Hello,

We run a network of community workshops and want a desktop milling machine with three computer-driven axes. Members would build it from a kit in an evening class, with hand tools. They cut wood, plastics and circuit boards. We need about 50 kits a year, and it must be a cheap product.

We need travel of at least 200 by 230 mm across the bed and 45 mm vertically. The bed takes our 270 mm square waste board, held by M5 bolts on a 254 mm square. Board and stock together are up to 35 mm thick. Cables and controls apart, the machine may sweep 550 by 500 mm of desk and stand 300 mm high. One person carries it, so 7 kg at most with its controls.

Members bring their own rotary tool: 0.7 kg, 230 V, with its own plug. Our clamp has a 6 mm foot and two M4 holes 52 mm apart. Allow for 20 N at the cutter in any direction and 50 N on the bed. We want 12.5 mm/s across the bed and 6 mm/s vertically, in steps of 0.01 mm or finer, from ordinary G-code.

We already ship an enclosed 24 V, 4 A supply, and members must not wire any mains. One button must stop the axes and the tool, and releasing it must start nothing. With the power off, the tool must stay up. Beginners will run every axis into its end at full drive, and that must not break anything. The rooms are dry but dusty.

You have the usual resources of a small kit maker: wood, plastics and light metal work, printing, casting and moulding suppliers, board assembly and catalogue parts.

Regards,
Workshop coordinator

The designer's answer:

**Small cutting loads, large stalls**

The cutter pushes with 20 N. The vertical axis also lifts a slide of about 0.4 kg and the 0.7 kg tool: 20 + 11 = 31 N. Those are small loads. The hard case is a beginner driving an axis into its end. Limit switches would cost money, so I leave them out and size stops, nut mounts and bearing seats for a stalled motor.

**A fixed bed and a moving gantry**

A moving table for the 270 mm board, with 200 mm of travel, sweeps 470 mm. It fits the desk, but it needs a frame below it and a fixed bridge above. I make frame and bed one closed box, 304 x 304 x 76, and move a gantry along it.

A rail runs along the outside of each side wall. Two cross plates on edge pass under the bed, through slots in the walls, and tie the uprights together. The slots are 279 long and the gantry's foot is 56, which leaves 223 mm of travel.

**Why the uprights are cranked**

Carriage, slide and tool plate stack up 75 mm in front of the beam's face. On straight uprights the tool plate would stand 75 mm ahead of the guide blocks, and much of the travel would lie in front of the bed. So the uprights lean back and carry the beam's face 52 mm behind the blocks' middle. The tool plate then stands 23 mm ahead of it.

**Screws, and what a motor gives**

A belt on a pulley of 40 mm a turn moves 0.2 mm per full step, and it lets the slide drop without power. A ball screw is dear and also runs back. A plain M8 rod moves 1.25/200 = 0.00625 mm per step. Its lead angle is 3.2°, against a friction angle of almost 10° at a friction of 0.15, so it locks itself.

The NEMA 23 motors are rated 0.6 N m at 1.4 A. At 1 A peak they give 0.6 x 0.71/1.4 = 0.3 N m. With acetal nuts running dry, the thread's efficiency is 14 to 24%, and 2π x 0.3/0.00125 x efficiency is about 200 to 360 N. After the nut's own drag I count on 170 to 330 N. The cut needs 31 N at most; the structure has to face 330 N.

The longest free length of rod, on X, is about 325 mm. It buckles at π² x 205,000 x 86/325² = 1.6 kN.

Each nut has four slit fingers and a spring ring that closes them on the thread, which takes up play and wear.

**Where the thrust goes**

Each long screw is held at one end only, by two flanged F688 bearings back to back in a doubled panel. A helical coupling at the motor end takes up misalignment. On X the screw runs between the beam, 18 mm in front of it, and a low back plate, 35 mm behind it, so neither tie takes the thrust alone.

The beam is one 6 mm plate, and its steel rail makes it stiff. For 20 N fore and aft at mid-span, the rail alone gives 20 x 336³/(48 x 205,000 x 1,250) = 0.06 mm. A second X rail would resist twist much better, but costs another rail and block. I stay with one.

**The height limit decides the Z drive**

X and Y have room for a motor in line with the screw. Z has not: the carriage's top is at 245 mm, and a motor above it on 29 mm spacers would end at 245 + 29 + 45 = 319 mm. I hang the motor under the rear of the top plate and join it to the screw with a toothed belt, 1:1. The pulleys end at 267 mm.

**Wood, and where wood is not enough**

At 50 kits a year, moulds do not pay. Laser-cut 6 mm MDF needs no tooling, and its fingers locate each other with 0.1 mm a side, so a class can glue it up without jigs. Aluminium of the same thickness for the bed and bottom alone would add about 1.7 kg and pass the mass limit. The process asks for flat outlines. Bearing seats are reamed afterwards.

Four pieces of the carriage and slide leave MDF:
- **Carriage bottom:** birch plywood. A plunge stall bends it at the rail's end with 330 x 24/(64 x 6²/6) = 21 MPa, too close to the 23 MPa or so of MDF.
- **Carriage top:** birch plywood too, with its face grain fore and aft. When the slide runs up into its end, I estimate up to 20 MPa here, which would leave MDF hardly more margin than in the bottom.
- **Saddle plate:** steel, between the X block and the Z rail, so that no wood creeps under those screws.
- **Slide block:** milled aluminium, because it needs bores and threads from several sides.

Drive nuts and spacers are turned from bar; pulleys and card rack are printed in nylon powder. Motors, rails, bearings, couplings and belt are catalogue parts.

**Controls, stop and cables**

A controller board with a G-code module carries three plug-in drivers, on a loose sheet beside the machine. The stop button has two contacts. One cuts the drivers' supply. The other drops a bought relay outlet, into which the rotary tool is plugged, and aborts the program. The controller also switches that relay, so releasing the button starts nothing. No mains reaches the boards.

The X cable is tied to the upright and hangs outside it. The Z cable is held in a tail on the carriage's bottom and hangs behind. There is no cable chain.

**Building it and getting back in**

The cross frame, with Y nut and rod, goes into the box before the rear wall closes it. The carriage is built round the beam, and the uprights then close the gantry. The bed goes on after the axes have been run by hand and the rails tightened. Windows in the bottom reach the Y nut and jam nuts. The X rail and block are shut in by glue; replacing them means cutting the gantry open. A joint that unbolts has yet to be designed.

**Check against the brief**

- Travel: met as axis travel, 223 x 258 x 51 mm; open over the waste board. It lies forward on the bed: a cutter 30 mm ahead of the plate runs from 58 mm behind the middle to 12 mm past the front edge, so about 193 mm of the travel lies over the board, whose rear is out of reach. That is short of 200 and stays open: the beam must go some 7 mm further back, or the workshops be asked whether 193 will do.
- Waste board and clamp: met. The bed is 304 mm square with M5 tee nuts on 254 mm. The studs stand out 11 mm and leave 7 mm for a clamp's foot under washer and nut.
- 35 mm thickness: missed. There are almost 50 mm under the carriage's lowest nut and rod, and the cutter's tip has to be set 35 to 49 mm below the tool plate. But the Z cable's loop hangs lower, at most 9 mm above the bed, and drags over work of that thickness. Before release it must be led clear of the work over the full travel. Still to be worked out are a route and a support that keep the loop more than 35 mm above the bed at every place of gantry and carriage, within the desk and height limits; the model does not have them yet.
- Desk and height: met, 486 x 434 x 267 mm over full travel.
- Mass: met by estimate, about 6 kg; to be weighed.
- Cutting force: thrust met near standstill, at least 170 N against 31 N; what is left at full speed must be worked out from the motors' torque curve. Stiffness at the cutter is to be tested; beam twist is the weak point.
- 50 N on the bed: to be tested. As a plate resting on its edges, it sags about 0.8 mm in the middle; the workshops have to say whether their work allows that.
- Speed: 12.5 mm/s is 600 rpm, and 6 mm/s on Z is 288 rpm; to be tested.
- Step size, and tool staying up without power: met.
- Supply: met, 60 W of 96 W.
- No mains wiring: met.
- Stop button and G-code running: to be tested. The program describes the circuit and the G-code module only in its comments; both must first be designed into the controller board.
- Running into the ends: to be tested. The carriage's top and bottom, which take an estimated 20 and 21 MPa, are birch plywood. A jammed cutter is worse: 330 N x 0.112 m = 37 N m twists the beam if Y drives, and overloads the single X block if X does. Against that, the drivers' current must come down or a second X rail and block go in.
- Dust: to be tested. The blocks have wipers, but slots and belt are open.
- Hand-tool assembly: to be tested with a class.
- Cost: not costed; the parts must be priced for 50 kits before release.

design.py (build123d, millimetres) builds the pieces and their assembly, and ends with product, the parts list, where each made piece names the folder of its shop programs. Its other words: bodies: what moves as one, the first standing still; joins: how the copies of a body hold; joints: a tree, each at 0 in the pose drawn; flexible: thin and springy; stops: copies that meet at the end of a range; couples: gears, screws, belts and cables; cables: drawn only; order: each copy with the way it comes from, and how far; show: about six seconds of the product at work; beside: lies by the product; carries: the load of its use; yearly: how many are made in a year; spec: the ratings, loads, sizes and flows of such a product; drives: what moves each axis; tools: tool points with their payload. Part 1 of 3:

FILE: design.py
"""Three-axis moving-gantry desktop mill in laser-cut MDF.

The machine's Y axis runs along x, its X axis along y, its Z axis along z.
"""
import math

from build123d import *


# ---- Sheet and holes
T = 6                       # MDF; set it to the measured sheet before cutting
PLAY = 0.1                  # each finger has this much room on either side in its notch
M3_HOLE, M4_HOLE, ROD_HOLE = 3.4, 4.5, 9
NUT_BOLT_HOLE = 4           # leaves room to centre a drive nut on its screw
RAIL_BOLT_HOLE = 3.2        # drilled in one jig; the row of screws holds a rail within 0.35 of its line
M3_WASHER, M4_WASHER, WIDE_WASHER = 0.5, 0.8, 0.8

# ---- Base box
BASE, BASE_H = 304, 76
HALF = BASE / 2
INNER = HALF - T
SIDE_FINGERS, END_FINGERS, CORNER_FINGERS = 24, 23, 5
Y_LEVEL = BASE_H / 2        # Y rails and Y screw
SLOT_L, SLOT_H, SLOT_PITCH = 279, 13, 38
BED_HOLE, BED_HOLE_PITCH = 6, 254
TEE_FLANGE, TEE_BARREL = (15, 1.2), (BED_HOLE + 0.1, 5)  # M5 tee nuts under the bed's holes
COUPLING_HOLE = 24
SERVICE_HOLE, SERVICE_PITCH, SERVICE_R = (70, 220), 200, 15  # reach jam nuts, drive nut, rail and motor nuts from below

# ---- Size 15 miniature profile rail and block (MGN15C faces)
RAIL_W, RAIL_H, RAIL_PITCH, RAIL_HOLES = 15, 10, 40, 8
RAIL_SINK = 4.5
BLOCK_W, BLOCK_L, BLOCK_H, BLOCK_GAP = 32, 42, 16, 4
BLOCK_HOLES = (20, 25)      # along, across
BLOCK_THREAD = 4
Y_FIRST_HOLE, X_FIRST_HOLE = -141, -153
X_RAIL_L, X_RAIL_Y = 320, -3

# ---- Size 17 wide profile rail and block (HRW17CR faces)
WIDE_W, WIDE_H, WIDE_ROWS, WIDE_SINK = 33, 9, 18, 5.3
WIDE_BLOCK_W, WIDE_BLOCK_L, WIDE_BLOCK_H, WIDE_BLOCK_GAP = 50, 51, 17, 2.5
WIDE_BLOCK_HOLES = (15, 29)  # along, across
WIDE_BLOCK_THREAD = 5
RACE_R, RACE_DROP, RACE_PLAY = 1.2, 2.8, 0.03  # ball tracks

# ---- NEMA 23 stepper
MOTOR_W, MOTOR_L, MOTOR_FLANGE, MOTOR_PITCH = 56.4, 45, 5, 47.14
MOTOR_FLAT, MOTOR_CAPS = 35, (11, 12)
PILOT_D, PILOT_H = 38.1, 1.6
SHAFT_D, SHAFT_L, SHAFT_FLAT = 6.35, 20, 0.5
ROTOR_D, LEAD_AT, GROMMET = 38, 38, 3
SPACER_D, SPACER_BORE, Y_SPACER, X_SPACER = 8, 4.3, 19, 29

# ---- Screw drives: M8 rod in F688 bearings
ROD_D, LEAD = 8, 1.25
BEARING_D, BEARING_W, BEARING_FLANGE_D, BEARING_FLANGE = 16, 5, 18, 1.1
SEAT_D = BEARING_D - 0.1    # press fit in MDF
RING_D, RING_SPACER, JAM_NUT, ROD_OVER = 10.6, 1, 4, 12
SEAT_DEPTH = BEARING_W - BEARING_FLANGE
PAIR_GAP = 2 * (T - SEAT_DEPTH)  # between the two bearings of a pair
PILOT_RING = (BEARING_D, 14)
NUT_D, NUT_L, NUT_FLANGE_D, NUT_FLANGE, NUT_FLATS, NUT_PITCH = 12, 24, 27, 7, 14, 21
NUT_SLIT, NUT_FINGER = 1, 16
GROOVE_AT, GROOVE_W, GROOVE_ROOT = 21, 1.3, 11.4
CLIP_WIRE, CLIP_FREE, CLIP_ARC = 1, 10.8, 330  # spring ring DIN 7993 A12
COUPLING_D, COUPLING_L, COUPLING_GRIP, COUPLING_SCREW = 19, 25, 9, 4.5
COUPLING_CUT, COUPLING_PITCH, COUPLING_TURNS = 0.5, 2, 4

# ---- Gantry; x is measured from the middle of the Y blocks
GANTRY_X = -58
FOOT_W, FOOT_H, COLUMN_W = 56, 50, 44
PRONG_H, PRONG_TAB, FORK_Y = 12, 3, 139
CROSS_HOLE = (31, 22)       # passes coupling and jam nuts, and the drive nut's screws with their driver
BOLT_NOTCH = (12, 8)        # passes the ends of bolts in the bed's holes
WEB_Y, WEB_H, WEB_TAB, NUT_PLATE_X = 22, FOOT_H - 2 * T, 20, 11  # nut box
BRACE_FINGERS, BRACE_WINDOW = 13, (34, 32)  # the drive nut comes out through the window
GANTRY_IN = HALF + BLOCK_H
GANTRY_OUT = GANTRY_IN + T
KNEE_Z, NECK_Z, NECK_X, HEAD_R = 115, 164, -5.5, 12
HEAD_BOTTOM, HEAD_REAR = 153, -111
HEAD_TOP = 217
BEAM_X, BEAM_Z, BEAM_H = -52, 188, 51
BEAM_NOTCH = (10, 8)        # clears the motor nuts
TAB, BEAM_TABS = 6.35, 3
X_SCREW_X = -73
STRIP_FINGERS, STRIP_START, STRIP_TABS = 9, 162, 4
STRIP_W = 5
BACK_TOP = 190              # the beam's back passes under the Z motor
DOUBLER_H, DOUBLER_NOTCH = 40, (15, 3)  # second layer in each head, notched for the motor nuts
HEAD_ROOM = 32              # in the motor doubler, for the drive nut's screws
TIE_SLOT = (3, 1.5)         # over a tab of the motor upright's strip, for the X cable's tie

# ---- Carriage; x is measured from the beam's face, y from the carriage's middle
CARRIAGE_Y = -64
CARRIAGE_W, CARRIAGE_H, SIDE_D, SIDE_FINGERS_X, FRONT_TABS = 64, 114, 57, 9, 5
CARRIAGE_FRONT = BLOCK_H + T
CARRIAGE_REAR = CARRIAGE_FRONT - SIDE_D
CARRIAGE_IN = CARRIAGE_H - 2 * T
DECK_FRONT, DECK_REAR = 68, -103.5
SHELF_FRONT = 66
SHELF_RELIEF = (2, 5)       # passes heads and nuts behind the tool plate's lower holes
TAIL_W, TAIL_END, TAIL_HOLE = 18, -106, 6.4  # holds the Z cable
WINDOW_GAP, NUT_WINDOW, FLANGE_HOLE = 0.7, (12, 11), 19  # behind the beam
STOP_TAB, STOP_PITCH, STOP_PROUD = 12, 32, 1  # the back's tabs stop the carriage with its slide 1.5 clear of the upright
BACK_WINDOW, BACK_NOTCH = (26, 29), (32, 18)  # reach the drive nut and the Z rail's nuts
SADDLE = (32, 44)           # under the Z rail
SINK_D, SINK_BELOW = 9.4, 1.3  # ISO 10642 M3, its head this far under the face
Z_SCREW_X, BELT_SPAN = 55, 127.5
BELT_TAKE_UP, BELT_LET_OFF = 1.5, 7  # the motor slides back to tension the belt, and forward to pass it over the flanges
Z_MOTOR_X = Z_SCREW_X - BELT_SPAN
Z_ROD_L = 140
Z_RAIL_SHORT = 0.5          # the Z rail stands on the carriage's bottom and clears its top

# ---- Z belt drive (HTD 5M)
BELT_PITCH, BELT_W, BELT_BACK, BELT_TOOTH, PITCH_LINE = 5, 6, 1.7, 2.06, 0.57
TEETH, GROOVE_D, GROOVE_DEPTH = 13, 3.3, 2.2
PULLEY_D = TEETH * BELT_PITCH / math.pi - 2 * PITCH_LINE
PULLEY_W, PULLEY_FLANGE_D, PULLEY_FLANGE = 15, 23.5, 1
HUB_D, HUB_H, HUB_NOSE, SPIGOT_D, SPIGOT_L, SPIGOT_PRESS = 18, 6, 0.5, 12, 14, 0.1
HUB_SCREW = (HUB_H + HUB_NOSE) / 2

# ---- Z slide
SLIDE_Z = 197
SLIDE_W, SLIDE_H, SLIDE_D, SLIDE_WING, SLIDE_CHANNEL = 75, 34, 30, 10, 50.4
SLIDE_BACK = CARRIAGE_FRONT + WIDE_BLOCK_H
SLIDE_NUT_X = Z_SCREW_X - SLIDE_BACK
SLIDE_BORE, SLIDE_NUT_HOLE = (15.5, NUT_L - NUT_FLANGE + 1), 3.7  # takes the nut, with room to centre it
M4_SINK, SLIDE_TAP, SLIDE_DRILL = (8, 4.4), 12, 16
EDGE_BREAK = 0.3
TOOL_PLATE_H, TOOL_HOLES = 70, (52, 21)
SPARE_HOLE_PITCH, SPARE_HOLE_UP = 65, 13.5
STUD_L, STUD_IN = 25, 8

# ---- Electronics sheet; its places are measured from its near front corner
TRAY_AT, TRAY_TURN = (123, 235), -6
TRAY_W, TRAY_T, TRAY_R, FOOT_D, FOOT_RISE = 182, 3, 3, 12, 6
TRAY_L, WING = 200, (140, 58)  # the wing carries the stop button
FEET = [(-10, 10), (-10, 172), (-190, 172), (-190, -52), (-68, -52), (-112, 24)]
TRAY_TOP = FOOT_RISE + TRAY_T
PCB_T, PCB_HOLE, PIN_HOLE, PIN, PIN_PITCH = 1.6, 3.2, 1, 0.64, 2.54
PINS, KEY_PIN = 8, 2        # the header's second pin is left out and its socket plugged
BOARD_AT, BOARD_SIZE, BOARD_HOLES, BOARD_R = (-83, 44), (110, 76), (100, 66), 2
BOARD_SPACER_D, BOARD_SPACER = 6, 6
BOARD_TOP = TRAY_TOP + BOARD_SPACER + PCB_T
DRIVER_X, DRIVER_Y, DRIVER_PITCH = 19, -6, 24
DRIVER_ROWS = [DRIVER_Y + k * DRIVER_PITCH for k in (1, 0, -1)]  # Y, X, Z
DRIVER_FRONT, DRIVER_REAR, DRIVER_H, DRIVER_HOLE = -16, 24, 34, (20, 16)  # a driver's x points to the rear
SOCKET_H, HEADER_X, HEADER_ROW, XH_ROW, XH_PITCH = 8.5, PIN_PITCH, 4.04, 26, 2.5
DRIVER_SOCKETS = [(DRIVER_X - HEADER_X, y) for y in DRIVER_ROWS]
RACK_SIZE, RACK_SLOT, RACK_PLAY, RACK_PILOT = (10, 56, 30), 7, 0.3, (2.3, 10)  # holds the drivers' rear edges
RACK_AT = (DRIVER_X - DRIVER_REAR + RACK_SLOT - RACK_SIZE[0] / 2, DRIVER_Y - (PIN_PITCH + PCB_T) / 2)
TERMINALS = [(49, -21, 0), (49, -8, 0), (-49, -17, 180), (-49, -4, 180)]  # supply, stop contact 1, stop contact 2, tool relay
TERMINAL_PITCH, TERMINAL_HOLE = 5.08, 1.6
STOP_AT, STOP_D, JACK_X, JACK_D = (-110, -19), 16, -33, 8  # the button stands 38 or more inside the feet
PANEL_SIZE, PANEL_POSTS, PANEL_SPACER, BUTTON_WINDOW = (66, 44), 30, 24, 20  # four posts close round the stop button
PANEL_TOP = TRAY_TOP + PANEL_SPACER + TRAY_T
RELAY_AT, RELAY_SIZE, RELAY_LEAD = (-250, 300), (100, 48, 35), 12  # on the table behind the base
CONNECTOR_AT, CONNECTOR_D, CONNECTOR_TAIL = (0.5, 44), 15, 14
TIE_X, TIE_W, TIE_T = -7, 2.5, 1
SHEATH_TIES, SHEATH_OVER = [(-136, 112, 0), (-154, 112, 0), (-178, 40, 90)], 12  # X cable, Z cable, relay cable
TAG_AT, TAG_TAIL, TAG_RISE = (-274, -132, 60), 22, 55
WIRE_NUTS = [(-72, 112), (-58, 103), (-44, 103), (-30, 96)]
WIRE_NUT_D, WIRE_NUT_L = 10, 17
CABLE_D, WIRE_D, WIRE_BEND, CONTACT_GRIP = 6, 1.5, 6, 0.04
PLUG_AXIS, PLUG_END, TERMINAL_ENTRY, BUTTON_TABS, BUTTON_TAIL, JACK_TAIL = 3, 11.7, 3.5, 8, 28, 13
LOOP_TOP, LOOP_START = 48, (42, 30)  # measured on a driver board, from its plug-in edge

# ---- Travel, from stop to stop
Y_END = (SLOT_L - FOOT_W) / 2
X_END = GANTRY_IN - T - STOP_PROUD - CARRIAGE_W / 2
Z_END = (CARRIAGE_IN - WIDE_BLOCK_L) / 2


# ---- Sketch helpers
def fingers(start, end, count, first):
    """Middle and width of every second one of count equal fingers."""
    width = (end - start) / count
    return [(start + (k + 0.5) * width, width) for k in range(first, count, 2)]


def tabs(middle, count):
    """Middle and width of count small tabs, one tab's width apart."""
    return [(middle + (2 * k - count + 1) * TAB, TAB) for k in range(count)]


def grid(pitch_u, pitch_v, u=0, v=0):
    """The four corners of a hole pattern."""
    return [(u + a * pitch_u / 2, v + b * pitch_v / 2) for a in (-1, 1) for b in (-1, 1)]


def notch_row(spans, *levels, depth=T):
    """Cutters for notches that lie side by side along the sketch's x."""
    return [Pos(u, v) * Face.make_rect(width + PLAY, depth) for u, width in spans for v in levels]


def notch_column(spans, *places, depth=T):
    """Cutters for notches that lie one above the other along the sketch's y."""
    return [Pos(u, v) * Face.make_rect(depth, width + PLAY) for v, width in spans for u in places]


ON_BASE = (Align.CENTER, Align.CENTER, Align.MIN)
FROM_TOP = (Align.CENTER, Align.CENTER, Align.MAX)
RAIL_STATIONS = [Y_FIRST_HOLE + k * RAIL_PITCH for k in range(RAIL_HOLES)]
X_RAIL_STATIONS = [X_FIRST_HOLE + k * RAIL_PITCH for k in range(RAIL_HOLES)]
NUT_HOLES = [(0, -NUT_PITCH / 2), (0, NUT_PITCH / 2)]
STOP_TABS = [(side * STOP_PITCH / 2, STOP_TAB) for side in (-1, 1)]
FORK_NOTCHES = [(Y_LEVEL + side * SLOT_PITCH / 2, PRONG_H - 2 * PRONG_TAB) for side in (-1, 1)]
FORK_TABS = [(v + side * (PRONG_H - PRONG_TAB) / 2, PRONG_TAB) for v, _ in FORK_NOTCHES for side in (-1, 1)]


# ---- Base box
def deck_panel(holes, service_holes):
    with BuildPart() as panel:
        with BuildSketch():
            Rectangle(BASE, BASE)
            add(notch_row(fingers(-HALF, HALF, SIDE_FINGERS, 1), -HALF + T / 2, HALF - T / 2), mode=Mode.SUBTRACT)
            add(notch_column(fingers(-INNER, INNER, END_FINGERS, 1), -HALF + T / 2, HALF - T / 2), mode=Mode.SUBTRACT)
            if holes:
                with Locations(holes):
                    Circle(BED_HOLE / 2, mode=Mode.SUBTRACT)
            if service_holes:
                with GridLocations(SERVICE_PITCH, 0, 2, 1):
                    RectangleRounded(*SERVICE_HOLE, SERVICE_R, mode=Mode.SUBTRACT)
        extrude(amount=T)
    return panel.part


def make_bed():
    return deck_panel(grid(BED_HOLE_PITCH, BED_HOLE_PITCH), False)


def make_bottom():
    return deck_panel([], True)


def make_side_wall():
    with BuildPart() as wall:
        with BuildSketch():
            Rectangle(BASE, BASE_H)
            add(notch_row(fingers(-HALF, HALF, SIDE_FINGERS, 0), T / 2 - Y_LEVEL, Y_LEVEL - T / 2), mode=Mode.SUBTRACT)
            add(notch_column(fingers(T - Y_LEVEL, Y_LEVEL - T, CORNER_FINGERS, 1), -HALF + T / 2, HALF - T / 2), mode=Mode.SUBTRACT)
            with GridLocations(0, SLOT_PITCH, 1, 2):
                Rectangle(SLOT_L, SLOT_H, mode=Mode.SUBTRACT)
            with Locations([(s, 0) for s in RAIL_STATIONS]):
                Circle(RAIL_BOLT_HOLE / 2, mode=Mode.SUBTRACT)
        extrude(amount=T)
    return wall.part


def end_wall(centre_hole, motor_holes):
    with BuildPart() as wall:
        with BuildSketch():
            Rectangle(2 * INNER, BASE_H)
            with Locations([(0, v) for v, _ in fingers(T - Y_LEVEL, Y_LEVEL - T, CORNER_FINGERS, 1)]):
                Rectangle(BASE, (BASE_H - 2 * T) / CORNER_FINGERS - PLAY)
            add(notch_row(fingers(-INNER, INNER, END_FINGERS, 0), T / 2 - Y_LEVEL, Y_LEVEL - T / 2), mode=Mode.SUBTRACT)
            Circle(centre_hole / 2, mode=Mode.SUBTRACT)
            if motor_holes:
                with Locations(grid(MOTOR_PITCH, MOTOR_PITCH)):
                    Circle(M4_HOLE / 2, mode=Mode.SUBTRACT)
        extrude(amount=T)
    return wall.part


def make_front_wall():
    return end_wall(COUPLING_HOLE, True)


def make_rear_wall():
    return end_wall(SEAT_D, False)


def doubler(centre_hole, screw_heads):
    """Fills a head between the beam and its back, and meets the carriage's stops. The screw's axis is the origin."""
    rear, front = HEAD_REAR + T - X_SCREW_X, BEAM_X - T - X_SCREW_X
    with BuildPart() as plate:
        with BuildSketch():
            with Locations(((rear + front) / 2, 0)):
                Rectangle(front - rear, DOUBLER_H)
            with Locations((rear + DOUBLER_NOTCH[0] / 2, 0)), GridLocations(0, DOUBLER_H - DOUBLER_NOTCH[1], 1, 2):
                Rectangle(*DOUBLER_NOTCH, mode=Mode.SUBTRACT)
            if screw_heads:
                SlotOverall(HEAD_ROOM, centre_hole, rotation=90, mode=Mode.SUBTRACT)
            else:
                Circle(centre_hole / 2, mode=Mode.SUBTRACT)
        extrude(amount=T)
    return plate.part


def make_bearing_doubler():
    """Holds the inner bearing of a pair; the rear wall has one too."""
    return doubler(SEAT_D, False)


def make_motor_doubler():
    return doubler(COUPLING_HOLE, True)


# ---- Gantry
def make_cross_plate():
    """Stands on edge under the bed; its forked ends pass through the slots."""
    with BuildPart() as plate:
        with BuildSketch():
            Rectangle(2 * GANTRY_OUT, FOOT_H)
            with GridLocations(GANTRY_OUT + FORK_Y, 0, 2, 1):
                Rectangle(GANTRY_OUT - FORK_Y, SLOT_PITCH - PRONG_H, mode=Mode.SUBTRACT)
            add(notch_column([(v - Y_LEVEL, w) for v, w in FORK_NOTCHES], T / 2 - GANTRY_OUT, GANTRY_OUT - T / 2), mode=Mode.SUBTRACT)
            add(notch_column([(0, WEB_TAB)], -WEB_Y, WEB_Y, depth=T + PLAY), mode=Mode.SUBTRACT)
            add(notch_row(fingers(-FORK_Y, FORK_Y, BRACE_FINGERS, 1), (T - FOOT_H) / 2), mode=Mode.SUBTRACT)
            with Locations((0, (FOOT_H - BOLT_NOTCH[1]) / 2)), GridLocations(BED_HOLE_PITCH, 0, 2, 1):
                Rectangle(*BOLT_NOTCH, mode=Mode.SUBTRACT)
            SlotOverall(*CROSS_HOLE, mode=Mode.SUBTRACT)
        extrude(amount=T)
    return plate.part


def make_cross_brace():
    """Lies flat between the cross plates' lower edges and makes one channel of them, stiff against the Y screw's thrust."""
    with BuildPart() as brace:
        with BuildSketch():
            Rectangle(FOOT_W, 2 * FORK_Y)
            add(notch_column(fingers(-FORK_Y, FORK_Y, BRACE_FINGERS, 0), (T - FOOT_W) / 2, (FOOT_W - T) / 2), mode=Mode.SUBTRACT)
            RectangleRounded(*BRACE_WINDOW, T / 2, mode=Mode.SUBTRACT)
        extrude(amount=T)
    return brace.part


def make_nut_web():
    with BuildPart() as web:
        with BuildSketch():
            Rectangle(FOOT_W - 2 * T, WEB_H)
            Rectangle(FOOT_W, WEB_TAB - PLAY)
            add(notch_column([(0, WEB_TAB)], NUT_PLATE_X, depth=T + PLAY), mode=Mode.SUBTRACT)
        extrude(amount=T)
    return web.part


def make_nut_plate():
    with BuildPart() as plate:
        with BuildSketch():
            Rectangle(2 * WEB_Y - T, WEB_H)
            Rectangle(2 * WEB_Y + T, WEB_TAB - PLAY)
            Circle(ROD_HOLE / 2, mode=Mode.SUBTRACT)
            with GridLocations(NUT_PITCH, 0, 2, 1):
                Circle(NUT_BOLT_HOLE / 2, mode=Mode.SUBTRACT)
        extrude(amount=T)
    return plate.part


def upright(centre_hole, tie_slot):
    with BuildPart() as plate:
        with BuildSketch() as outline:
            Polygon((-COLUMN_W / 2, Y_LEVEL), (COLUMN_W / 2, Y_LEVEL), (COLUMN_W / 2, KNEE_Z), (NECK_X, NECK_Z), (NECK_X, HEAD_TOP),
                    (HEAD_REAR, HEAD_TOP), (HEAD_REAR, HEAD_BOTTOM), (BEAM_X, HEAD_BOTTOM), (-COLUMN_W / 2, KNEE_Z), align=None)
            fillet(outline.vertices().group_by(Axis.Y)[-1].sort_by(Axis.X)[-1], HEAD_R)
            with Locations((0, Y_LEVEL)):
                Rectangle(FOOT_W, FOOT_H)
            add(notch_column(FORK_TABS, (T - FOOT_W) / 2, (FOOT_W - T) / 2), mode=Mode.SUBTRACT)
            add(notch_column(tabs(BEAM_Z, BEAM_TABS), BEAM_X - T / 2, depth=T + PLAY), mode=Mode.SUBTRACT)
            add(notch_column(fingers(STRIP_START, HEAD_TOP, STRIP_FINGERS, 0), HEAD_REAR + T / 2), mode=Mode.SUBTRACT)
            add(notch_row(bottom_strip_tabs(), HEAD_BOTTOM + T / 2), mode=Mode.SUBTRACT)
            with Locations(grid(*BLOCK_HOLES, v=Y_LEVEL)):
                Circle(M3_HOLE / 2, mode=Mode.SUBTRACT)
            with Locations(grid(MOTOR_PITCH, MOTOR_PITCH, X_SCREW_X, BEAM_Z)):
                Circle(M4_HOLE / 2, mode=Mode.SUBTRACT)
            with Locations((X_SCREW_X, BEAM_Z)):
                Circle(centre_hole / 2, mode=Mode.SUBTRACT)
            if tie_slot:
                with Locations((bottom_strip_tabs()[1][0], HEAD_BOTTOM + T)):
                    Rectangle(TIE_SLOT[0], 2 * TIE_SLOT[1], mode=Mode.SUBTRACT)
        extrude(amount=T)
    return plate.part


def bottom_strip_tabs():
    """The first tab runs on to the head's corner."""
    first, *others = tabs(X_SCREW_X - TAB, STRIP_TABS)
    end = first[0] + TAB / 2
    return [((HEAD_REAR + end) / 2, end - HEAD_REAR), *others]


def make_bearing_upright():
    return upright(SEAT_D, False)


def make_motor_upright():
    return upright(COUPLING_HOLE, True)


def make_bottom_strip():
    """A toothed rib along the lower edge of an upright's head."""
    middle, width = bottom_strip_tabs()[-1]
    end = middle + (width - PLAY) / 2
    with BuildPart() as strip:
        with BuildSketch():
            with Locations(((HEAD_REAR + end) / 2, STRIP_W / 2)):
                Rectangle(end - HEAD_REAR, STRIP_W)
            for middle, width in bottom_strip_tabs():
                with Locations((middle, -T / 2)):
                    Rectangle(width - PLAY, T)
        extrude(amount=T)
    return strip.part


def make_beam_back():
    """Ties the heads' rear edges, so that the X screw pushes between it and the beam."""
    low = HEAD_BOTTOM + T
    with BuildPart() as back:
        with BuildSketch():
            with Locations((0, (low + HEAD_TOP) / 2)):
                Rectangle(2 * GANTRY_IN, HEAD_TOP - low)
            for middle, width in fingers(STRIP_START, HEAD_TOP, STRIP_FINGERS, 0):
                with Locations((0, middle)):
                    Rectangle(2 * GANTRY_OUT, width - PLAY)
            with Locations((0, BACK_TOP)):
                RectangleRounded(2 * (GANTRY_IN - STRIP_W), HEAD_TOP - low, T / 2, align=(Align.CENTER, Align.MIN), mode=Mode.SUBTRACT)
        extrude(amount=T)
    return back.part


def make_beam():
    with BuildPart() as beam:
        with BuildSketch():
            Rectangle(2 * GANTRY_IN, BEAM_H)
            with GridLocations(2 * GANTRY_IN - BEAM_NOTCH[0], BEAM_H - BEAM_NOTCH[1], 2, 2):
                Rectangle(*BEAM_NOTCH, mode=Mode.SUBTRACT)
            with GridLocations(0, 2 * TAB, 1, BEAM_TABS):
                Rectangle(2 * GANTRY_OUT, TAB - PLAY)
            with Locations([(s, 0) for s in X_RAIL_STATIONS]):
                Circle(RAIL_BOLT_HOLE / 2, mode=Mode.SUBTRACT)
        extrude(amount=T)
    return beam.part


# ---- Carriage
def carriage_side(rod_hole, nut_holes):
    with BuildPart() as side:
        with BuildSketch():
            with Locations((CARRIAGE_FRONT - SIDE_D / 2, 0)):
                Rectangle(SIDE_D, CARRIAGE_H)
            add(notch_row(fingers(CARRIAGE_REAR, CARRIAGE_FRONT, SIDE_FINGERS_X, 1), (T - CARRIAGE_H) / 2, (CARRIAGE_H - T) / 2), mode=Mode.SUBTRACT)
            add(notch_column(tabs(0, FRONT_TABS), CARRIAGE_FRONT - T / 2), mode=Mode.SUBTRACT)
            add(notch_column(STOP_TABS, CARRIAGE_REAR + T / 2), mode=Mode.SUBTRACT)
            with Locations((-T / 2, 0)):  # beam
                Rectangle(T + 2 * WINDOW_GAP, BEAM_H + 2 * WINDOW_GAP, mode=Mode.SUBTRACT)
            with Locations((RAIL_H / 2, 0)):  # rail
                Rectangle(RAIL_H + 2 * WINDOW_GAP, RAIL_W + 2 * WINDOW_GAP, mode=Mode.SUBTRACT)
            Rectangle(*NUT_WINDOW, align=(Align.MAX, Align.CENTER), mode=Mode.SUBTRACT)  # rail nuts
            with Locations((X_SCREW_X - BEAM_X, 0)):
                Circle(rod_hole / 2, mode=Mode.SUBTRACT)
                if nut_holes:
                    with Locations(NUT_HOLES):
                        Circle(NUT_BOLT_HOLE / 2, mode=Mode.SUBTRACT)
        extrude(amount=T)
    return side.part


def make_carriage_side():
    return carriage_side(FLANGE_HOLE, False)


def make_carriage_nut_side():
    return carriage_side(ROD_HOLE, True)


def make_carriage_front():
    with BuildPart() as front:
        with BuildSketch():
            Rectangle(CARRIAGE_W - 2 * T, CARRIAGE_IN)
            with GridLocations(0, 2 * TAB, 1, FRONT_TABS):
                Rectangle(CARRIAGE_W, TAB - PLAY)
            with Locations(grid(WIDE_ROWS, 2 * RAIL_PITCH)):
                Circle(M4_HOLE / 2, mode=Mode.SUBTRACT)
            Rectangle(SADDLE[0] + 2 * PLAY, SADDLE[1] + 2 * PLAY, mode=Mode.SUBTRACT)
        extrude(amount=T)
    return front.part


def make_saddle_plate():
    """Steel, let into the carriage's front: it joins the X guide block to the Z rail with no wood between them."""
    with BuildPart() as plate:
        with BuildSketch():
            RectangleRounded(*SADDLE, 2)
            with GridLocations(WIDE_ROWS, 0, 2, 1):
                Circle(2, mode=Mode.SUBTRACT)  # M4
        extrude(amount=T)
        with Locations(Plane.XY.offset(T)), Locations(grid(*BLOCK_HOLES)):
            CounterSinkHole(M3_HOLE / 2, SINK_D / 2, counter_sink_angle=90)
    return plate.part


def make_carriage_back():
    """Closes the carriage behind the X nut and takes its thrust edgewise; the tabs' ends are the X stops, level with the screw."""
    with BuildPart() as back:
        with BuildSketch():
            Rectangle(CARRIAGE_W - 2 * T, CARRIAGE_IN)
            with GridLocations(0, STOP_PITCH, 1, 2):
                Rectangle(CARRIAGE_W + 2 * STOP_PROUD, STOP_TAB - PLAY)
            RectangleRounded(*BACK_WINDOW, T / 2, mode=Mode.SUBTRACT)
            with GridLocations(0, CARRIAGE_IN, 1, 2):
                RectangleRounded(BACK_NOTCH[0], 2 * BACK_NOTCH[1], T / 2, mode=Mode.SUBTRACT)
        extrude(amount=T)
    return back.part


def deck_outline(rear, front):
    with BuildSketch() as outline:
        with Locations(((rear + front) / 2, 0)):
            Rectangle(front - rear, CARRIAGE_W)
        add(notch_row(fingers(CARRIAGE_REAR, CARRIAGE_FRONT, SIDE_FINGERS_X, 0), (T - CARRIAGE_W) / 2, (CARRIAGE_W - T) / 2), mode=Mode.SUBTRACT)
        with Locations((Z_SCREW_X, 0)):
            Circle(SEAT_D / 2, mode=Mode.SUBTRACT)
    return outline.sketch


def make_carriage_top():
    """Birch plywood with its face grain along x: it takes the Z screw's thrust when the slide runs up into its end."""
    outline = deck_outline(DECK_REAR, DECK_FRONT)
    with BuildPart() as deck:
        with BuildSketch():
            add(outline)
            with Locations((Z_MOTOR_X + (BELT_LET_OFF - BELT_TAKE_UP) / 2, 0)):  # slots that tension the belt
                SlotCenterToCenter(BELT_TAKE_UP + BELT_LET_OFF, PILOT_D + 4 * PLAY, mode=Mode.SUBTRACT)
                with Locations(grid(MOTOR_PITCH, MOTOR_PITCH)):
                    SlotCenterToCenter(BELT_TAKE_UP + BELT_LET_OFF, M4_HOLE, mode=Mode.SUBTRACT)
        extrude(amount=T)
    return deck.part


def make_carriage_bottom():
    """Birch plywood with its face grain along x: it takes the plunge, and bears on the end of the Z rail."""
    outline = deck_outline(CARRIAGE_REAR, SHELF_FRONT)
    with BuildPart() as deck:
        with BuildSketch():
            add(outline)
            with Locations((SHELF_FRONT - SHELF_RELIEF[0] / 2, 0)), GridLocations(0, CARRIAGE_W - SHELF_RELIEF[1], 1, 2):
                Rectangle(*SHELF_RELIEF, mode=Mode.SUBTRACT)
            with Locations((TAIL_END, 0)):
                SlotOverall(-TAIL_END, TAIL_W, align=(Align.MIN, Align.CENTER))
            with Locations((TAIL_END + TAIL_W / 2, 0)):
                Circle(TAIL_HOLE / 2, mode=Mode.SUBTRACT)
        extrude(amount=T)
    return deck.part


# ---- Z slide
def make_slide_block():
    """x = 0 lies on the guide block; the drive nut goes in from below, and its two screws from above."""
    front = Plane.YZ.offset(SLIDE_D)
    with BuildPart() as block:
        with BuildSketch(Plane.XY.offset(-SLIDE_H / 2)):
            with Locations(((SLIDE_D - SLIDE_WING) / 2, 0)):
                Rectangle(SLIDE_D + SLIDE_WING, SLIDE_W)
            Rectangle(SLIDE_WING, SLIDE_CHANNEL, align=(Align.MAX, Align.CENTER), mode=Mode.SUBTRACT)
        extrude(amount=SLIDE_H)
        with Locations(Plane((SLIDE_NUT_X, 0, -SLIDE_H / 2), (1, 0, 0), (0, 0, -1))):
            CounterBoreHole(ROD_HOLE / 2, SLIDE_BORE[0] / 2, SLIDE_BORE[1])
            with GridLocations(NUT_PITCH, 0, 2, 1):
                Hole(SLIDE_NUT_HOLE / 2)
        with Locations(front), Locations(grid(*WIDE_BLOCK_HOLES[::-1])):
            CounterBoreHole(M4_HOLE / 2, M4_SINK[0] / 2, M4_SINK[1])
        with Locations(front), Locations(grid(*TOOL_HOLES)):  # M4
            Hole(2, SLIDE_TAP)
            Hole(3.3 / 2, SLIDE_DRILL)
    return block.part


def make_tool_plate():
    """y = 0 lies level with the middle of the slide block."""
    with BuildPart() as plate:
        with BuildSketch():
            with Locations((0, (SLIDE_H - TOOL_PLATE_H) / 2)):
                Rectangle(SLIDE_W, TOOL_PLATE_H)
            with Locations(grid(*TOOL_HOLES)):
                Circle(M4_HOLE / 2, mode=Mode.SUBTRACT)
            with Locations((0, SLIDE_H / 2 - TOOL_PLATE_H + SPARE_HOLE_UP)), GridLocations(SPARE_HOLE_PITCH, 0, 2, 1):
                Circle(M4_HOLE / 2, mode=Mode.SUBTRACT)
        extrude(amount=T)
    return plate.part


# ---- Drive parts
def make_drive_nut():
    """Acetal, which runs dry. The flange's thread takes the thrust; a spring ring closes the four fingers into the thread and takes up play and wear."""
    with BuildPart() as nut:
        with BuildSketch():
            Circle(NUT_FLANGE_D / 2)
            Rectangle(NUT_FLATS, NUT_FLANGE_D + 1, mode=Mode.INTERSECT)
        extrude(amount=NUT_FLANGE)
        Cylinder(NUT_D / 2, NUT_L, align=ON_BASE)
        chamfer(nut.edges().sort_by(Axis.Z)[-1], EDGE_BREAK)
        with BuildSketch(Plane.XY.offset(GROOVE_AT)):
            Circle(NUT_D / 2 + 1)
            Circle(GROOVE_ROOT / 2, mode=Mode.SUBTRACT)
        extrude(amount=GROOVE_W / 2, both=True, mode=Mode.SUBTRACT)
        Hole(ROD_D / 2)  # M8
        with Locations(NUT_HOLES):
            Hole(1.5)  # M3
        with BuildSketch(Plane.XY.offset(NUT_L)):
            Rectangle(NUT_D + 2, NUT_SLIT)
            Rectangle(NUT_SLIT, NUT_D + 2)
        extrude(amount=-NUT_FINGER, mode=Mode.SUBTRACT)
    return nut.part


def make_nut_spring():
    """At its free size; in its groove it is spread by 0.6, and presses the fingers in with some 40 N."""
    with BuildPart() as spring:
        with BuildSketch(Plane.XZ):
            with Locations(((CLIP_FREE + CLIP_WIRE) / 2, 0)):
                Circle(CLIP_WIRE / 2)
        revolve(axis=Axis.Z, revolution_arc=CLIP_ARC)
    return spring.part


def radial_hole(diameter, height):
    """A set screw's thread, from the axis outward along x."""
    return Solid.make_cylinder(diameter / 2, 12, Plane.YZ).moved(Pos(0, 0, height))


def make_coupling():
    """Helical beam coupling: the motor shaft enters at z = 0, the rod at the other end."""
    start = (COUPLING_L - COUPLING_TURNS * COUPLING_PITCH) / 2
    with BuildPart() as turn:
        with BuildLine():
            Helix(COUPLING_PITCH, COUPLING_PITCH, COUPLING_D / 2)
        with BuildSketch(Plane.XZ):
            with Locations((ROD_D / 2, 0)):
                Rectangle(COUPLING_D / 2 - ROD_D / 2 + 1, COUPLING_CUT, align=(Align.MIN, Align.CENTER))
        sweep(is_frenet=True)
    with BuildPart() as coupling:
        Cylinder(COUPLING_D / 2, COUPLING_L, rotation=(0, 0, 45), align=ON_BASE)
        Hole(SHAFT_D / 2)
        with Locations((0, 0, COUPLING_L)):
            Hole(ROD_D / 2, COUPLING_GRIP)
        ends = coupling.edges().filter_by(GeomType.CIRCLE).group_by(Axis.Z)
        chamfer(ends[0] + ends[-1], EDGE_BREAK)
        with Locations((0, 0, COUPLING_L / 2)):
            Cylinder(ROD_HOLE / 2, COUPLING_TURNS * COUPLING_PITCH + 1, rotation=(0, 0, 45), mode=Mode.SUBTRACT)
        for k in range(COUPLING_TURNS):
            add(Pos(0, 0, start + k * COUPLING_PITCH) * Rot(0, 0, 180) * turn.part, mode=Mode.SUBTRACT)
        add([radial_hole(4, z) for z in (COUPLING_SCREW, COUPLING_L - COUPLING_SCREW)], mode=Mode.SUBTRACT)  # M4
    return coupling.part


def sleeve(outside, bore, length):
    with BuildPart() as ring:
        with BuildSketch():
            Circle(outside / 2)
            Circle(bore / 2, mode=Mode.SUBTRACT)
        extrude(amount=length)
    return ring.part


def make_ring_spacer():
    return sleeve(RING_D, ROD_D + 0.1, RING_SPACER)


def make_inner_spacer():
    """As long as the pilot ring: the jam nuts clamp the two inner rings on it, and don't load the balls."""
    return sleeve(RING_D, ROD_D + 0.1, PAIR_GAP)


def make_pilot_ring():
    """Lies between the outer rings of a pair, half in each seat, and centres the doubler while its glue sets."""
    with BuildPart() as ring:
        Cylinder(PILOT_RING[0] / 2, PAIR_GAP, align=ON_BASE)
        chamfer(ring.edges().filter_by(GeomType.CIRCLE), EDGE_BREAK)
        Hole(PILOT_RING[1] / 2)
    return ring.part


def make_short_spacer():
    return sleeve(SPACER_D, SPACER_BORE, Y_SPACER)


def make_long_spacer():
    return sleeve(SPACER_D, SPACER_BORE, X_SPACER)


def make_panel_spacer():
    return sleeve(SPACER_D, SPACER_BORE, PANEL_SPACER)


def make_board_spacer():
    return sleeve(BOARD_SPACER_D, PCB_HOLE, BOARD_SPACER)


def pulley_hub(bore):
    """The nose bears on a bearing's inner ring; the knurled spigot is pressed into the pulley."""
    with BuildPart() as hub:
        with BuildSketch(Plane.XZ):
            Polygon((0, 0), (RING_D / 2, 0), (RING_D / 2, HUB_NOSE), (HUB_D / 2, HUB_NOSE), (HUB_D / 2, HUB_H), (SPIGOT_D / 2, HUB_H),
                    (SPIGOT_D / 2, HUB_H + SPIGOT_L), (0, HUB_H + SPIGOT_L), align=None)
        revolve(axis=Axis.Z)
        Hole(bore / 2)
        chamfer(hub.edges().group_by(Axis.Z)[-1], EDGE_BREAK)
        add(radial_hole(3, HUB_SCREW), mode=Mode.SUBTRACT)  # M3
    return hub.part


def make_screw_hub():
    """Tapped M8: screwing it down takes up the Z screw's end play, and its set screw locks it."""
    return pulley_hub(ROD_D)


def make_motor_hub():
    return pulley_hub(SHAFT_D)


def make_pulley():
    with BuildPart() as pulley:
        with BuildSketch():
            Circle(PULLEY_D / 2)
            with PolarLocations(PULLEY_D / 2 - GROOVE_DEPTH + GROOVE_D, TEETH):
                SlotCenterToCenter(GROOVE_D, GROOVE_D, mode=Mode.SUBTRACT)
        extrude(amount=PULLEY_W)
        with Locations((0, 0, 0), (0, 0, PULLEY_W - PULLEY_FLANGE)):
            Cylinder(PULLEY_FLANGE_D / 2, PULLEY_FLANGE, align=ON_BASE)
        Hole((SPIGOT_D - SPIGOT_PRESS) / 2)
    return pulley.part


def make_belt():
    with BuildPart() as belt:
        with BuildSketch():
            SlotCenterToCenter(BELT_SPAN, PULLEY_D + 2 * BELT_BACK)
            SlotCenterToCenter(BELT_SPAN, PULLEY_D, mode=Mode.SUBTRACT)
            with GridLocations(BELT_PITCH, PULLEY_D - BELT_TOOTH + BELT_BACK / 2, int(BELT_SPAN / BELT_PITCH) - 3, 2):
                RectangleRounded(GROOVE_D - 0.3, BELT_TOOTH + BELT_BACK / 2, 0.8)
        extrude(amount=BELT_W)
    return belt.part


# ---- Bought: motors, rails, bearings
def make_stepper():
    """Flange face at z = 0, body below, lead out along x."""
    stack = MOTOR_L - sum(MOTOR_CAPS)
    with BuildPart() as motor:
        with BuildSketch():
            RectangleRounded(MOTOR_W, MOTOR_W, 4)
            with Locations(grid(MOTOR_PITCH, MOTOR_PITCH)):
                Circle(2.5, mode=Mode.SUBTRACT)
        extrude(amount=-MOTOR_FLANGE)
        for top, length, inset in ((0, MOTOR_CAPS[0], 0), (MOTOR_CAPS[0], stack, 0.6), (MOTOR_CAPS[0] + stack, MOTOR_CAPS[1], 0)):
            with BuildSketch(Plane.XY.offset(-top)):
                Rectangle(MOTOR_W - inset, MOTOR_W - inset)
                with Locations(grid(MOTOR_W, MOTOR_W)):
                    RectangleRounded(MOTOR_W - MOTOR_FLAT, MOTOR_W - MOTOR_FLAT, 5, mode=Mode.SUBTRACT)
            extrude(amount=-length)
        chamfer(motor.faces().sort_by(Axis.Z)[0].edges(), 0.6)
        Cylinder(PILOT_D / 2, PILOT_H, align=ON_BASE)
        with Locations(Plane.YZ.offset(MOTOR_W / 2)), Locations((0, -LEAD_AT)):
            Cylinder(CABLE_D / 2 + 1, GROMMET, align=ON_BASE)
        with BuildSketch(Plane.XY.offset(-MOTOR_CAPS[0] + 1)):  # rotor room between eight poles
            Circle(ROTOR_D / 2 + 0.3)
            with PolarLocations(ROTOR_D / 2 + 2, 8, 22.5):
                Rectangle(6, 3)
        extrude(amount=-stack - 2, mode=Mode.SUBTRACT)
        Hole(SHAFT_D / 2 + RACE_PLAY)
        with Locations((0, 0, -MOTOR_L)):
            Cylinder(4.5, 3, align=ON_BASE, mode=Mode.SUBTRACT)
    return motor.part


def make_stepper_rotor():
    with BuildPart() as rotor:
        with Locations((0, 0, SHAFT_L)):
            Cylinder(SHAFT_D / 2, SHAFT_L + MOTOR_L - 2, align=FROM_TOP)
        chamfer(rotor.edges().filter_by(GeomType.CIRCLE), EDGE_BREAK)
        with Locations((SHAFT_D / 2, 0, SHAFT_L)):
            Box(2 * SHAFT_FLAT, SHAFT_D, 15, align=FROM_TOP, mode=Mode.SUBTRACT)
        with Locations((0, 0, -MOTOR_CAPS[0] + 0.9)):
            Cylinder(ROTOR_D / 2, MOTOR_L - sum(MOTOR_CAPS) + 1.8, align=FROM_TOP)
    return rotor.part


def profile_rail(length, width, height, holes, bore, sink):
    """Runs along x and stands on z = 0."""
    with BuildPart() as rail:
        with BuildSketch(Plane.YZ) as section:
            Rectangle(width, height, align=(Align.CENTER, Align.MIN))
            chamfer(section.vertices(), 0.4)
            with Locations((0, height - RACE_DROP)), GridLocations(width, 0, 2, 1):
                Circle(RACE_R, mode=Mode.SUBTRACT)
        extrude(amount=length / 2, both=True)
        with Locations([(u, v, height) for u, v in holes]):
            CounterBoreHole(bore / 2, sink[0] / 2, sink[1])
    return rail.part


def guide_block(size, gap, rail, holes, thread, depth):
    """Steel body between two end caps with wipers; z = 0 is the rail's foot."""
    (length, width, height), (rail_w, rail_h) = size, rail
    with BuildPart() as block:
        with Locations((0, 0, gap)):
            Box(length - 14, width, height - gap, align=ON_BASE)
            Box(length, width - 1, height - gap - 0.5, align=ON_BASE)
        with BuildSketch(Plane.YZ):
            Rectangle(rail_w + 0.4, rail_h + 0.2, align=(Align.CENTER, Align.MIN))
            with Locations((0, rail_h - RACE_DROP)), GridLocations(rail_w, 0, 2, 1):
                Circle(RACE_R - RACE_PLAY, mode=Mode.SUBTRACT)
        extrude(amount=length / 2, both=True, mode=Mode.SUBTRACT)
        with Locations([(u, v, height) for u, v in grid(*holes)]):
            Hole(thread / 2, depth)
    return block.part


def make_y_rail():
    return profile_rail(BASE, RAIL_W, RAIL_H, [(s, 0) for s in RAIL_STATIONS], 3.5, (6, RAIL_SINK))


def make_x_rail():
    return profile_rail(X_RAIL_L, RAIL_W, RAIL_H, [(s - X_RAIL_Y, 0) for s in X_RAIL_STATIONS], 3.5, (6, RAIL_SINK))


def make_z_rail():
    holes = [(k * RAIL_PITCH + Z_RAIL_SHORT / 2, side * WIDE_ROWS / 2) for k in (-1, 0, 1) for side in (-1, 1)]
    return profile_rail(CARRIAGE_IN - Z_RAIL_SHORT, WIDE_W, WIDE_H, holes, M4_HOLE, (7.5, WIDE_SINK))


def make_guide_block():
    return guide_block((BLOCK_L, BLOCK_W, BLOCK_H), BLOCK_GAP, (RAIL_W, RAIL_H), BLOCK_HOLES, 3, BLOCK_THREAD)


def make_z_guide_block():
    return guide_block((WIDE_BLOCK_L, WIDE_BLOCK_W, WIDE_BLOCK_H), WIDE_BLOCK_GAP, (WIDE_W, WIDE_H), WIDE_BLOCK_HOLES, 4, WIDE_BLOCK_THREAD)


def make_bearing_outer_ring():
    """F688ZZ; the flange stands on z = 0."""
    with BuildPart() as ring:
        Cylinder(BEARING_FLANGE_D / 2, BEARING_FLANGE, align=ON_BASE)
        with Locations((0, 0, BEARING_FLANGE)):
            Cylinder(BEARING_D / 2, BEARING_W, align=FROM_TOP)
        chamfer(ring.edges().sort_by(Axis.Z)[0], 0.2)
        Hole(RING_D / 2 + RACE_PLAY)
        with Locations((0, 0, BEARING_FLANGE)):  # shield
            Hole(7, EDGE_BREAK)
        with Locations((0, 0, BEARING_FLANGE - BEARING_W / 2)):  # ball track
            Cylinder(6.8 + RACE_PLAY, 2 + 2 * RACE_PLAY, mode=Mode.SUBTRACT)
    return ring.part


def make_bearing_inner_ring():
    with BuildPart() as ring:
        with Locations((0, 0, BEARING_FLANGE)):
            Cylinder(RING_D / 2, BEARING_W, align=FROM_TOP)
        with Locations((0, 0, BEARING_FLANGE - BEARING_W / 2)):
            Cylinder(6.8, 2)
        Hole(ROD_D / 2)
    return ring.part


# ---- Bought: fasteners
def threaded_rod(d, length):
    with BuildPart() as rod:
        Cylinder(d / 2, length, align=FROM_TOP)
        chamfer(rod.edges().filter_by(GeomType.CIRCLE), 0.07 * d)
    return rod.part


def screw(kind, d, length):
    """The face that bears lies at z = 0; a countersunk or set screw has its top there."""
    cap = 0.75 + 0.5 / d
    head = {"cap": [(0.5, 0), (cap, 0), (cap, 0.9), (0.8, 1), (0, 1)],
            "button": [(0.5, 0), (0.95, 0), (0.95, 0.1), (0.8, 0.33), (0.45, 0.55), (0, 0.55)],
            "tapping": [(0.5, 0), (0.95, 0), (0.95, 0.45), (0.6, 0.83), (0, 0.83)],
            "pan": [(0.5, 0), (1, 0), (1, 0.35), (0.85, 0.62), (0.6, 0.775), (0, 0.775)],
            "countersunk": [(0.5, -0.62), (1.12, 0), (0, 0)],
            "set": [(0.5, 0), (0, 0)]}[kind]
    with BuildPart() as part:
        with BuildSketch(Plane.XZ):
            tip, taper = (0.1, 0.8) if kind == "tapping" else (0.38, 0.12)
            Polygon((0, -length), (tip * d, -length), (d / 2, taper * d - length), *[(r * d, z * d) for r, z in head], align=None)
        revolve(axis=Axis.Z)
        with BuildSketch(Plane.XY.offset(head[-1][1] * d)):
            if kind in ("pan", "tapping"):
                Rectangle(d, d / 5)
                Rectangle(d / 5, d)
            else:
                RegularPolygon({"cap": 0.4, "set": 0.25}.get(kind, 0.33) * d, 6, major_radius=False)
        extrude(amount=-0.4 * d, mode=Mode.SUBTRACT)
    return part.part


def hex_nut(d, flats, height):
    with BuildPart() as nut:
        Cylinder(flats * 0.58, height, align=ON_BASE)
        chamfer(nut.edges().filter_by(GeomType.CIRCLE), flats * 0.075)
        with BuildSketch():
            RegularPolygon(flats / 2, 6, major_radius=False)
            Circle(d / 2, mode=Mode.SUBTRACT)
        extrude(amount=height, mode=Mode.INTERSECT)
    return nut.part


def make_lock_nut():
    """ISO 10511 M3, with the collar that holds its nylon ring."""
    with BuildPart() as nut:
        add(hex_nut(3, 5.5, 2.4))
        Cylinder(2.5, 4, align=ON_BASE)
        Hole(1.5)
    return nut.part


def make_tee_nut():
    with BuildPart() as nut:
        Cylinder(TEE_BARREL[0] / 2, TEE_BARREL[1], align=ON_BASE)
        chamfer(nut.edges().sort_by(Axis.Z)[-1], EDGE_BREAK)
        Cylinder(TEE_FLANGE[0] / 2, TEE_FLANGE[1], align=FROM_TOP)
        Hole(2.5)  # M5
    return nut.part


# ---- Electronics
def pin_row(count, pitch, u=0, v=0):
    return [(u + (k - (count - 1) / 2) * pitch, v) for k in range(count)]


def keyed_row(way):
    """The pins of a driver's header or socket, counted along x or against it."""
    return [at for n, at in enumerate(pin_row(PINS, way * PIN_PITCH), 1) if n != KEY_PIN]


def make_electronics_sheet():
    with BuildPart() as sheet:
        with BuildSketch() as outline:
            Rectangle(TRAY_L, TRAY_W, align=(Align.MAX, Align.MIN))
            with Locations((-TRAY_L, 0)):
                Rectangle(*WING, align=(Align.MIN, Align.MAX))
            fillet(outline.vertices(), TRAY_R)
            with Locations(grid(*BOARD_HOLES, *BOARD_AT)):
                Circle(M3_HOLE / 2, mode=Mode.SUBTRACT)
            with Locations(STOP_AT):
                Circle(BUTTON_WINDOW / 2, mode=Mode.SUBTRACT)
                with Locations(grid(PANEL_POSTS, PANEL_POSTS)):
                    Circle(M4_HOLE / 2, mode=Mode.SUBTRACT)
            with Locations([Location((x, y), turn) for x, y, turn in SHEATH_TIES]), GridLocations(CABLE_D + TIE_T, 0, 2, 1):
                Circle(M3_HOLE / 2, mode=Mode.SUBTRACT)
            with Locations((TIE_X, CONNECTOR_AT[1])), GridLocations(0, CONNECTOR_D + TIE_T, 1, 2):
                Circle(M3_HOLE / 2, mode=Mode.SUBTRACT)
        extrude(amount=TRAY_T)
    return sheet.part


def make_switch_panel():
    """The stop button's axis is the origin."""
    with BuildPart() as panel:
        with BuildSketch():
            with Locations(((PANEL_SIZE[1] - PANEL_SIZE[0]) / 2, 0)):
                RectangleRounded(*PANEL_SIZE, TRAY_R)
            with Locations(grid(PANEL_POSTS, PANEL_POSTS)):
                Circle(M4_HOLE / 2, mode=Mode.SUBTRACT)
            for x, d in ((0, STOP_D), (JACK_X, JACK_D)):
                with Locations((x, 0)):
                    Circle(d / 2 + 2 * PLAY, mode=Mode.SUBTRACT)
        extrude(amount=TRAY_T)
    return panel.part


RACK_HOLES = [(RACK_AT[0], RACK_AT[1] + side * DRIVER_PITCH / 2) for side in (-1, 1)]
RACK_BOLT_X = RACK_SIZE[0] / 2 - RACK_SLOT + DRIVER_REAR - DRIVER_HOLE[0]


def make_controller_board():
    with BuildPart() as board:
        with BuildSketch():
            RectangleRounded(*BOARD_SIZE, BOARD_R)
            with Locations(grid(*BOARD_HOLES) + RACK_HOLES):
                Circle(PCB_HOLE / 2, mode=Mode.SUBTRACT)
            with Locations([p for at in DRIVER_SOCKETS for p in pin_row(PINS, PIN_PITCH, *at)]):
                Circle(PIN_HOLE / 2, mode=Mode.SUBTRACT)
            with Locations([(x, y) for x, y, _ in TERMINALS]), GridLocations(0, TERMINAL_PITCH, 1, 2):
                Circle(TERMINAL_HOLE / 2, mode=Mode.SUBTRACT)
        extrude(amount=PCB_T)
    return board.part

def make_driver_board():
    with BuildPart() as board:
        with BuildSketch():
            with Locations((DRIVER_FRONT, 0)):
                RectangleRounded(DRIVER_REAR - DRIVER_FRONT, DRIVER_H, BOARD_R, align=(Align.MIN, Align.MIN))
            with Locations(pin_row(PINS, PIN_PITCH, HEADER_X, HEADER_ROW) + pin_row(4, XH_PITCH, v=XH_ROW)):
                Circle(PIN_HOLE / 2, mode=Mode.SUBTRACT)
            with Locations(DRIVER_HOLE):
                Circle(PCB_HOLE / 2, mode=Mode.SUBTRACT)
        extrude(amount=PCB_T)
    return board.part


def make_card_rack():
    """Three slots guide the drivers into their sockets, and one bolt through all keeps them there."""
    depth, length, height = RACK_SIZE
    with BuildPart() as rack:
        Box(depth, length, height, align=ON_BASE)
        with BuildSketch(Plane.XY.offset(height)):
            with Locations((depth / 2, 0)), GridLocations(0, DRIVER_PITCH, 1, 3):
                Rectangle(2 * (RACK_SLOT + RACK_PLAY), PCB_T + 2 * RACK_PLAY)
        extrude(amount=SOCKET_H - RACK_PLAY - height, mode=Mode.SUBTRACT)
        chamfer(rack.edges().group_by(Axis.Z)[-1].filter_by(Axis.X), 0.6)
        with BuildSketch(Plane.XZ):
            with Locations((RACK_BOLT_X, SOCKET_H + DRIVER_HOLE[1])):
                Circle(M3_HOLE / 2)
        extrude(amount=length / 2, both=True, mode=Mode.SUBTRACT)
        with GridLocations(0, DRIVER_PITCH, 1, 2):
            Cylinder(RACK_PILOT[0] / 2, RACK_PILOT[1], align=ON_BASE, mode=Mode.SUBTRACT)
    return rack.part


def make_driver_socket():
    with BuildPart() as socket:
        Box(PINS * PIN_PITCH, PIN_PITCH, SOCKET_H, align=ON_BASE)
        with Locations(pin_row(PINS, PIN_PITCH)):
            Box(PIN, PIN / 2, 3, align=FROM_TOP)
        with Locations((0, 0, SOCKET_H)), Locations(keyed_row(1)):
            Box(PIN, PIN, 7, align=FROM_TOP, mode=Mode.SUBTRACT)
    return socket.part


def make_driver_header():
    """Right-angle pin header; it lies on z = 0, with its pins out along -y."""
    with BuildPart() as header:
        Box(PINS * PIN_PITCH, PIN_PITCH, PIN_PITCH, align=(Align.CENTER, Align.MIN, Align.MIN))
        with Locations((0, HEADER_ROW + PIN / 2, (PIN_PITCH + PIN) / 2)), Locations(keyed_row(-1)):
            Box(PIN, 10, PIN, align=(Align.CENTER, Align.MAX, Align.MAX))
            Box(PIN, PIN, 4.5, align=(Align.CENTER, Align.MAX, Align.MAX))
    return header.part


def make_motor_socket():
    """JST XH, four ways, side entry, with a key slot. It lies on z = 0 and opens along y, so the plug pushes along the driver's pins."""
    to_mouth = (Align.CENTER, Align.MAX, Align.CENTER)
    with BuildPart() as socket:
        with Locations((0, 9.2, PLUG_AXIS)):
            Box(12.4, 7, 2 * PLUG_AXIS, align=to_mouth)
            Box(10.8 - CONTACT_GRIP, 5.5, 4.2, align=to_mouth, mode=Mode.SUBTRACT)
        with Locations((0, 9.2, PLUG_AXIS + 2.5)):
            Box(5, 5.5, 1.2, align=to_mouth, mode=Mode.SUBTRACT)
        with Locations((0, -PIN / 2, PLUG_AXIS)), Locations(pin_row(4, XH_PITCH)):
            Box(PIN, 3, PIN, align=(Align.CENTER, Align.MIN, Align.MAX))
            Box(PIN, PIN, 6.4, align=(Align.CENTER, Align.MIN, Align.MAX))
    return socket.part


def make_motor_plug():
    from_end = (Align.CENTER, Align.MAX, Align.CENTER)
    with BuildPart() as plug:
        with Locations((0, PLUG_END, PLUG_AXIS)):
            Box(10.8, 8, 4.2, align=from_end)
        with Locations((0, PLUG_END, PLUG_AXIS + 2.4)):
            Box(4.8, 8, 0.8, align=from_end)
    return plug.part


def make_terminal():
    """Two-way screw terminal; the wires enter from +x."""
    with BuildPart() as terminal:
        with BuildSketch(Plane.XZ):
            Polygon((-4, 0), (4, 0), (4, 6.5), (2.6, 10), (-2.6, 10), (-4, 6.5), align=None)
        extrude(amount=TERMINAL_PITCH, both=True)
        with GridLocations(0, TERMINAL_PITCH, 1, 2):
            Cylinder(0.5, 3.5, align=FROM_TOP)
        with Locations((0, 0, 10)), GridLocations(0, TERMINAL_PITCH, 1, 2):
            Hole(1.8, 1.5)
        with Locations((4, 0, TERMINAL_ENTRY)), GridLocations(0, TERMINAL_PITCH, 1, 2):
            Box(8, 3, 3, mode=Mode.SUBTRACT)
    return terminal.part


def turned(*steps):
    """A stack of (diameter, from, to) along z."""
    with BuildPart() as part:
        for d, start, end in steps:
            with Locations((0, 0, start)):
                Cylinder(d / 2, end - start, align=ON_BASE)
    return part.part


def make_cable_socket():
    """GX16 socket: tail, flange and M16 x 1 nose."""
    return turned((CONNECTOR_D, -CONNECTOR_TAIL, 0), (20, 0, 3), (16, 3, 11))


def make_cable_plug():
    """GX16 plug: coupling ring, shell and cable clamp."""
    with BuildPart() as plug:
        add(turned((18.5, 5, 15), (14, 15, 35), (12, 35, 41)))
        with Locations((0, 0, 38)):
            Box(17, 6, 5)
        with Locations((0, 0, 5)):
            Cylinder(8, 6, align=ON_BASE, mode=Mode.SUBTRACT)
    return plug.part


def sheet_tie(d):
    """A cable tie round something of diameter d, and through two holes of the electronics sheet."""
    with BuildPart() as tie:
        with BuildSketch():
            for grow, mode in ((TIE_T, Mode.ADD), (0, Mode.SUBTRACT)):
                Circle(d / 2 + grow, mode=mode)
                Rectangle(d + 2 * grow, d / 2 + TRAY_T + grow, align=(Align.CENTER, Align.MAX), mode=mode)
        extrude(amount=TIE_W / 2, both=True)
    return tie.part


def make_head_tie():
    """Pulled tight round the X cable, at the origin, and the lower edge of the motor upright's head; x points inward, y up."""
    with BuildPart() as tie:
        with BuildSketch():
            for grow, mode in ((TIE_T, Mode.ADD), (0, Mode.SUBTRACT)):
                Circle(CABLE_D / 2 + grow, mode=mode)
                Rectangle(CABLE_D / 2 + T + STRIP_W + grow, T + 2 * grow, align=(Align.MIN, Align.CENTER), mode=mode)
        extrude(amount=TIE_W / 2, both=True)
    return tie.part


def cable_ring(tail):
    """A cable tie pulled tight round a cable along z, with its head along x; its tail is cut off or left."""
    with BuildPart() as tie:
        with BuildSketch():
            Circle(CABLE_D / 2 + TIE_T)
            with Locations((CABLE_D / 2, 0)):
                Rectangle(4, 4, align=(Align.MIN, Align.CENTER))
            Circle(CABLE_D / 2, mode=Mode.SUBTRACT)
        extrude(amount=TIE_W)
        if tail:
            with Locations(Pos(CABLE_D / 2 + 3, 0, TIE_W / 2) * Rot(0, 90 - TAG_RISE, 0)):
                Box(TIE_T, TIE_W, tail, align=ON_BASE)
    return tie.part


def make_wire_nut():
    with BuildPart() as nut:
        Cylinder(WIRE_NUT_D / 2, 6, align=ON_BASE)
        with Locations((0, 0, 6)):
            Cone(WIRE_NUT_D / 2, 3, WIRE_NUT_L - 6, align=ON_BASE)
        Cylinder(3.5, 8, align=ON_BASE, mode=Mode.SUBTRACT)
    return nut.part


def make_stop_button():
    """Panel face at z = 0; the two contacts lie side by side along x."""
    with BuildPart() as button:
        add(turned((15, 4 - BUTTON_TAIL, -9), (STOP_D, -9, 0), (21, 0, 4), (14, 4, 10), (29, 10, 20.5)))
        fillet(button.edges().sort_by(Axis.Z)[-1], 5)
        with Locations((0, 0, -BUTTON_TAIL)), Locations(grid(BUTTON_TABS, BUTTON_TABS)):
            Box(2.8, 0.6, 4, align=ON_BASE)
    return button.part


def make_tool_relay():
    """A closed mains unit: the tool's socket on top, an IEC C14 inlet at the rear, the coil's cable at the front."""
    length, _, height = RELAY_SIZE
    with BuildPart() as relay:
        Box(*RELAY_SIZE, align=ON_BASE)
        fillet(relay.edges().filter_by(Axis.Z), 5)
        with Locations((length / 5, 0, height)):
            Hole(19.5, 17.5)
            with GridLocations(0, 19, 1, 2):
                Hole(2.6, 27)
        with Locations((-length / 2, 0, height / 2)):
            Box(32, 24, 16, mode=Mode.SUBTRACT)
        with Locations(Plane.YZ.offset(length / 2)), Locations((0, RELAY_LEAD)):
            Cylinder(CABLE_D / 2 + 1, GROMMET, align=ON_BASE)
    return relay.part


def make_supply_jack():
    with BuildPart() as jack:
        add(turned((6.5, -JACK_TAIL, -8), (JACK_D, -8, 0), (10, 0, 2)))
        with Locations((0, 0, 2)):
            Hole(2.8, 9)
    return jack.part


def make_foot():
    with BuildPart() as foot:
        Cone(5, FOOT_D / 2, FOOT_RISE, align=FROM_TOP)
    return foot.part


# ---- Places
X, Y, Z = Vector(1, 0, 0), Vector(0, 1, 0), Vector(0, 0, 1)


def aim(at, axis, side=None):
    """The piece's z along axis, its x along side."""
    return Plane(at, side or (X if abs(axis.Z) > 0.5 else Z), axis).location


def lengthwise(x, y, z):
    """A panel that stands along x, with its middle plane at y."""
    return aim((x, y + T / 2, z), -Y, X)


def crosswise(x, y, z):
    """A panel that stands along y, with its middle plane at x."""
    return aim((x - T / 2, y, z), X, Y)


def up(place, rise):
    return place * Pos(0, 0, rise)


def under(place, depth):
    """The place that faces the other way, depth below this one."""
    return place * Pos(0, 0, -depth) * Rot(180, 0, 0)


def set_screw_at(place, height, radius):
    return place * Pos(radius, 0, height) * Rot(0, 90, 0)


FACE_X = GANTRY_X + BEAM_X
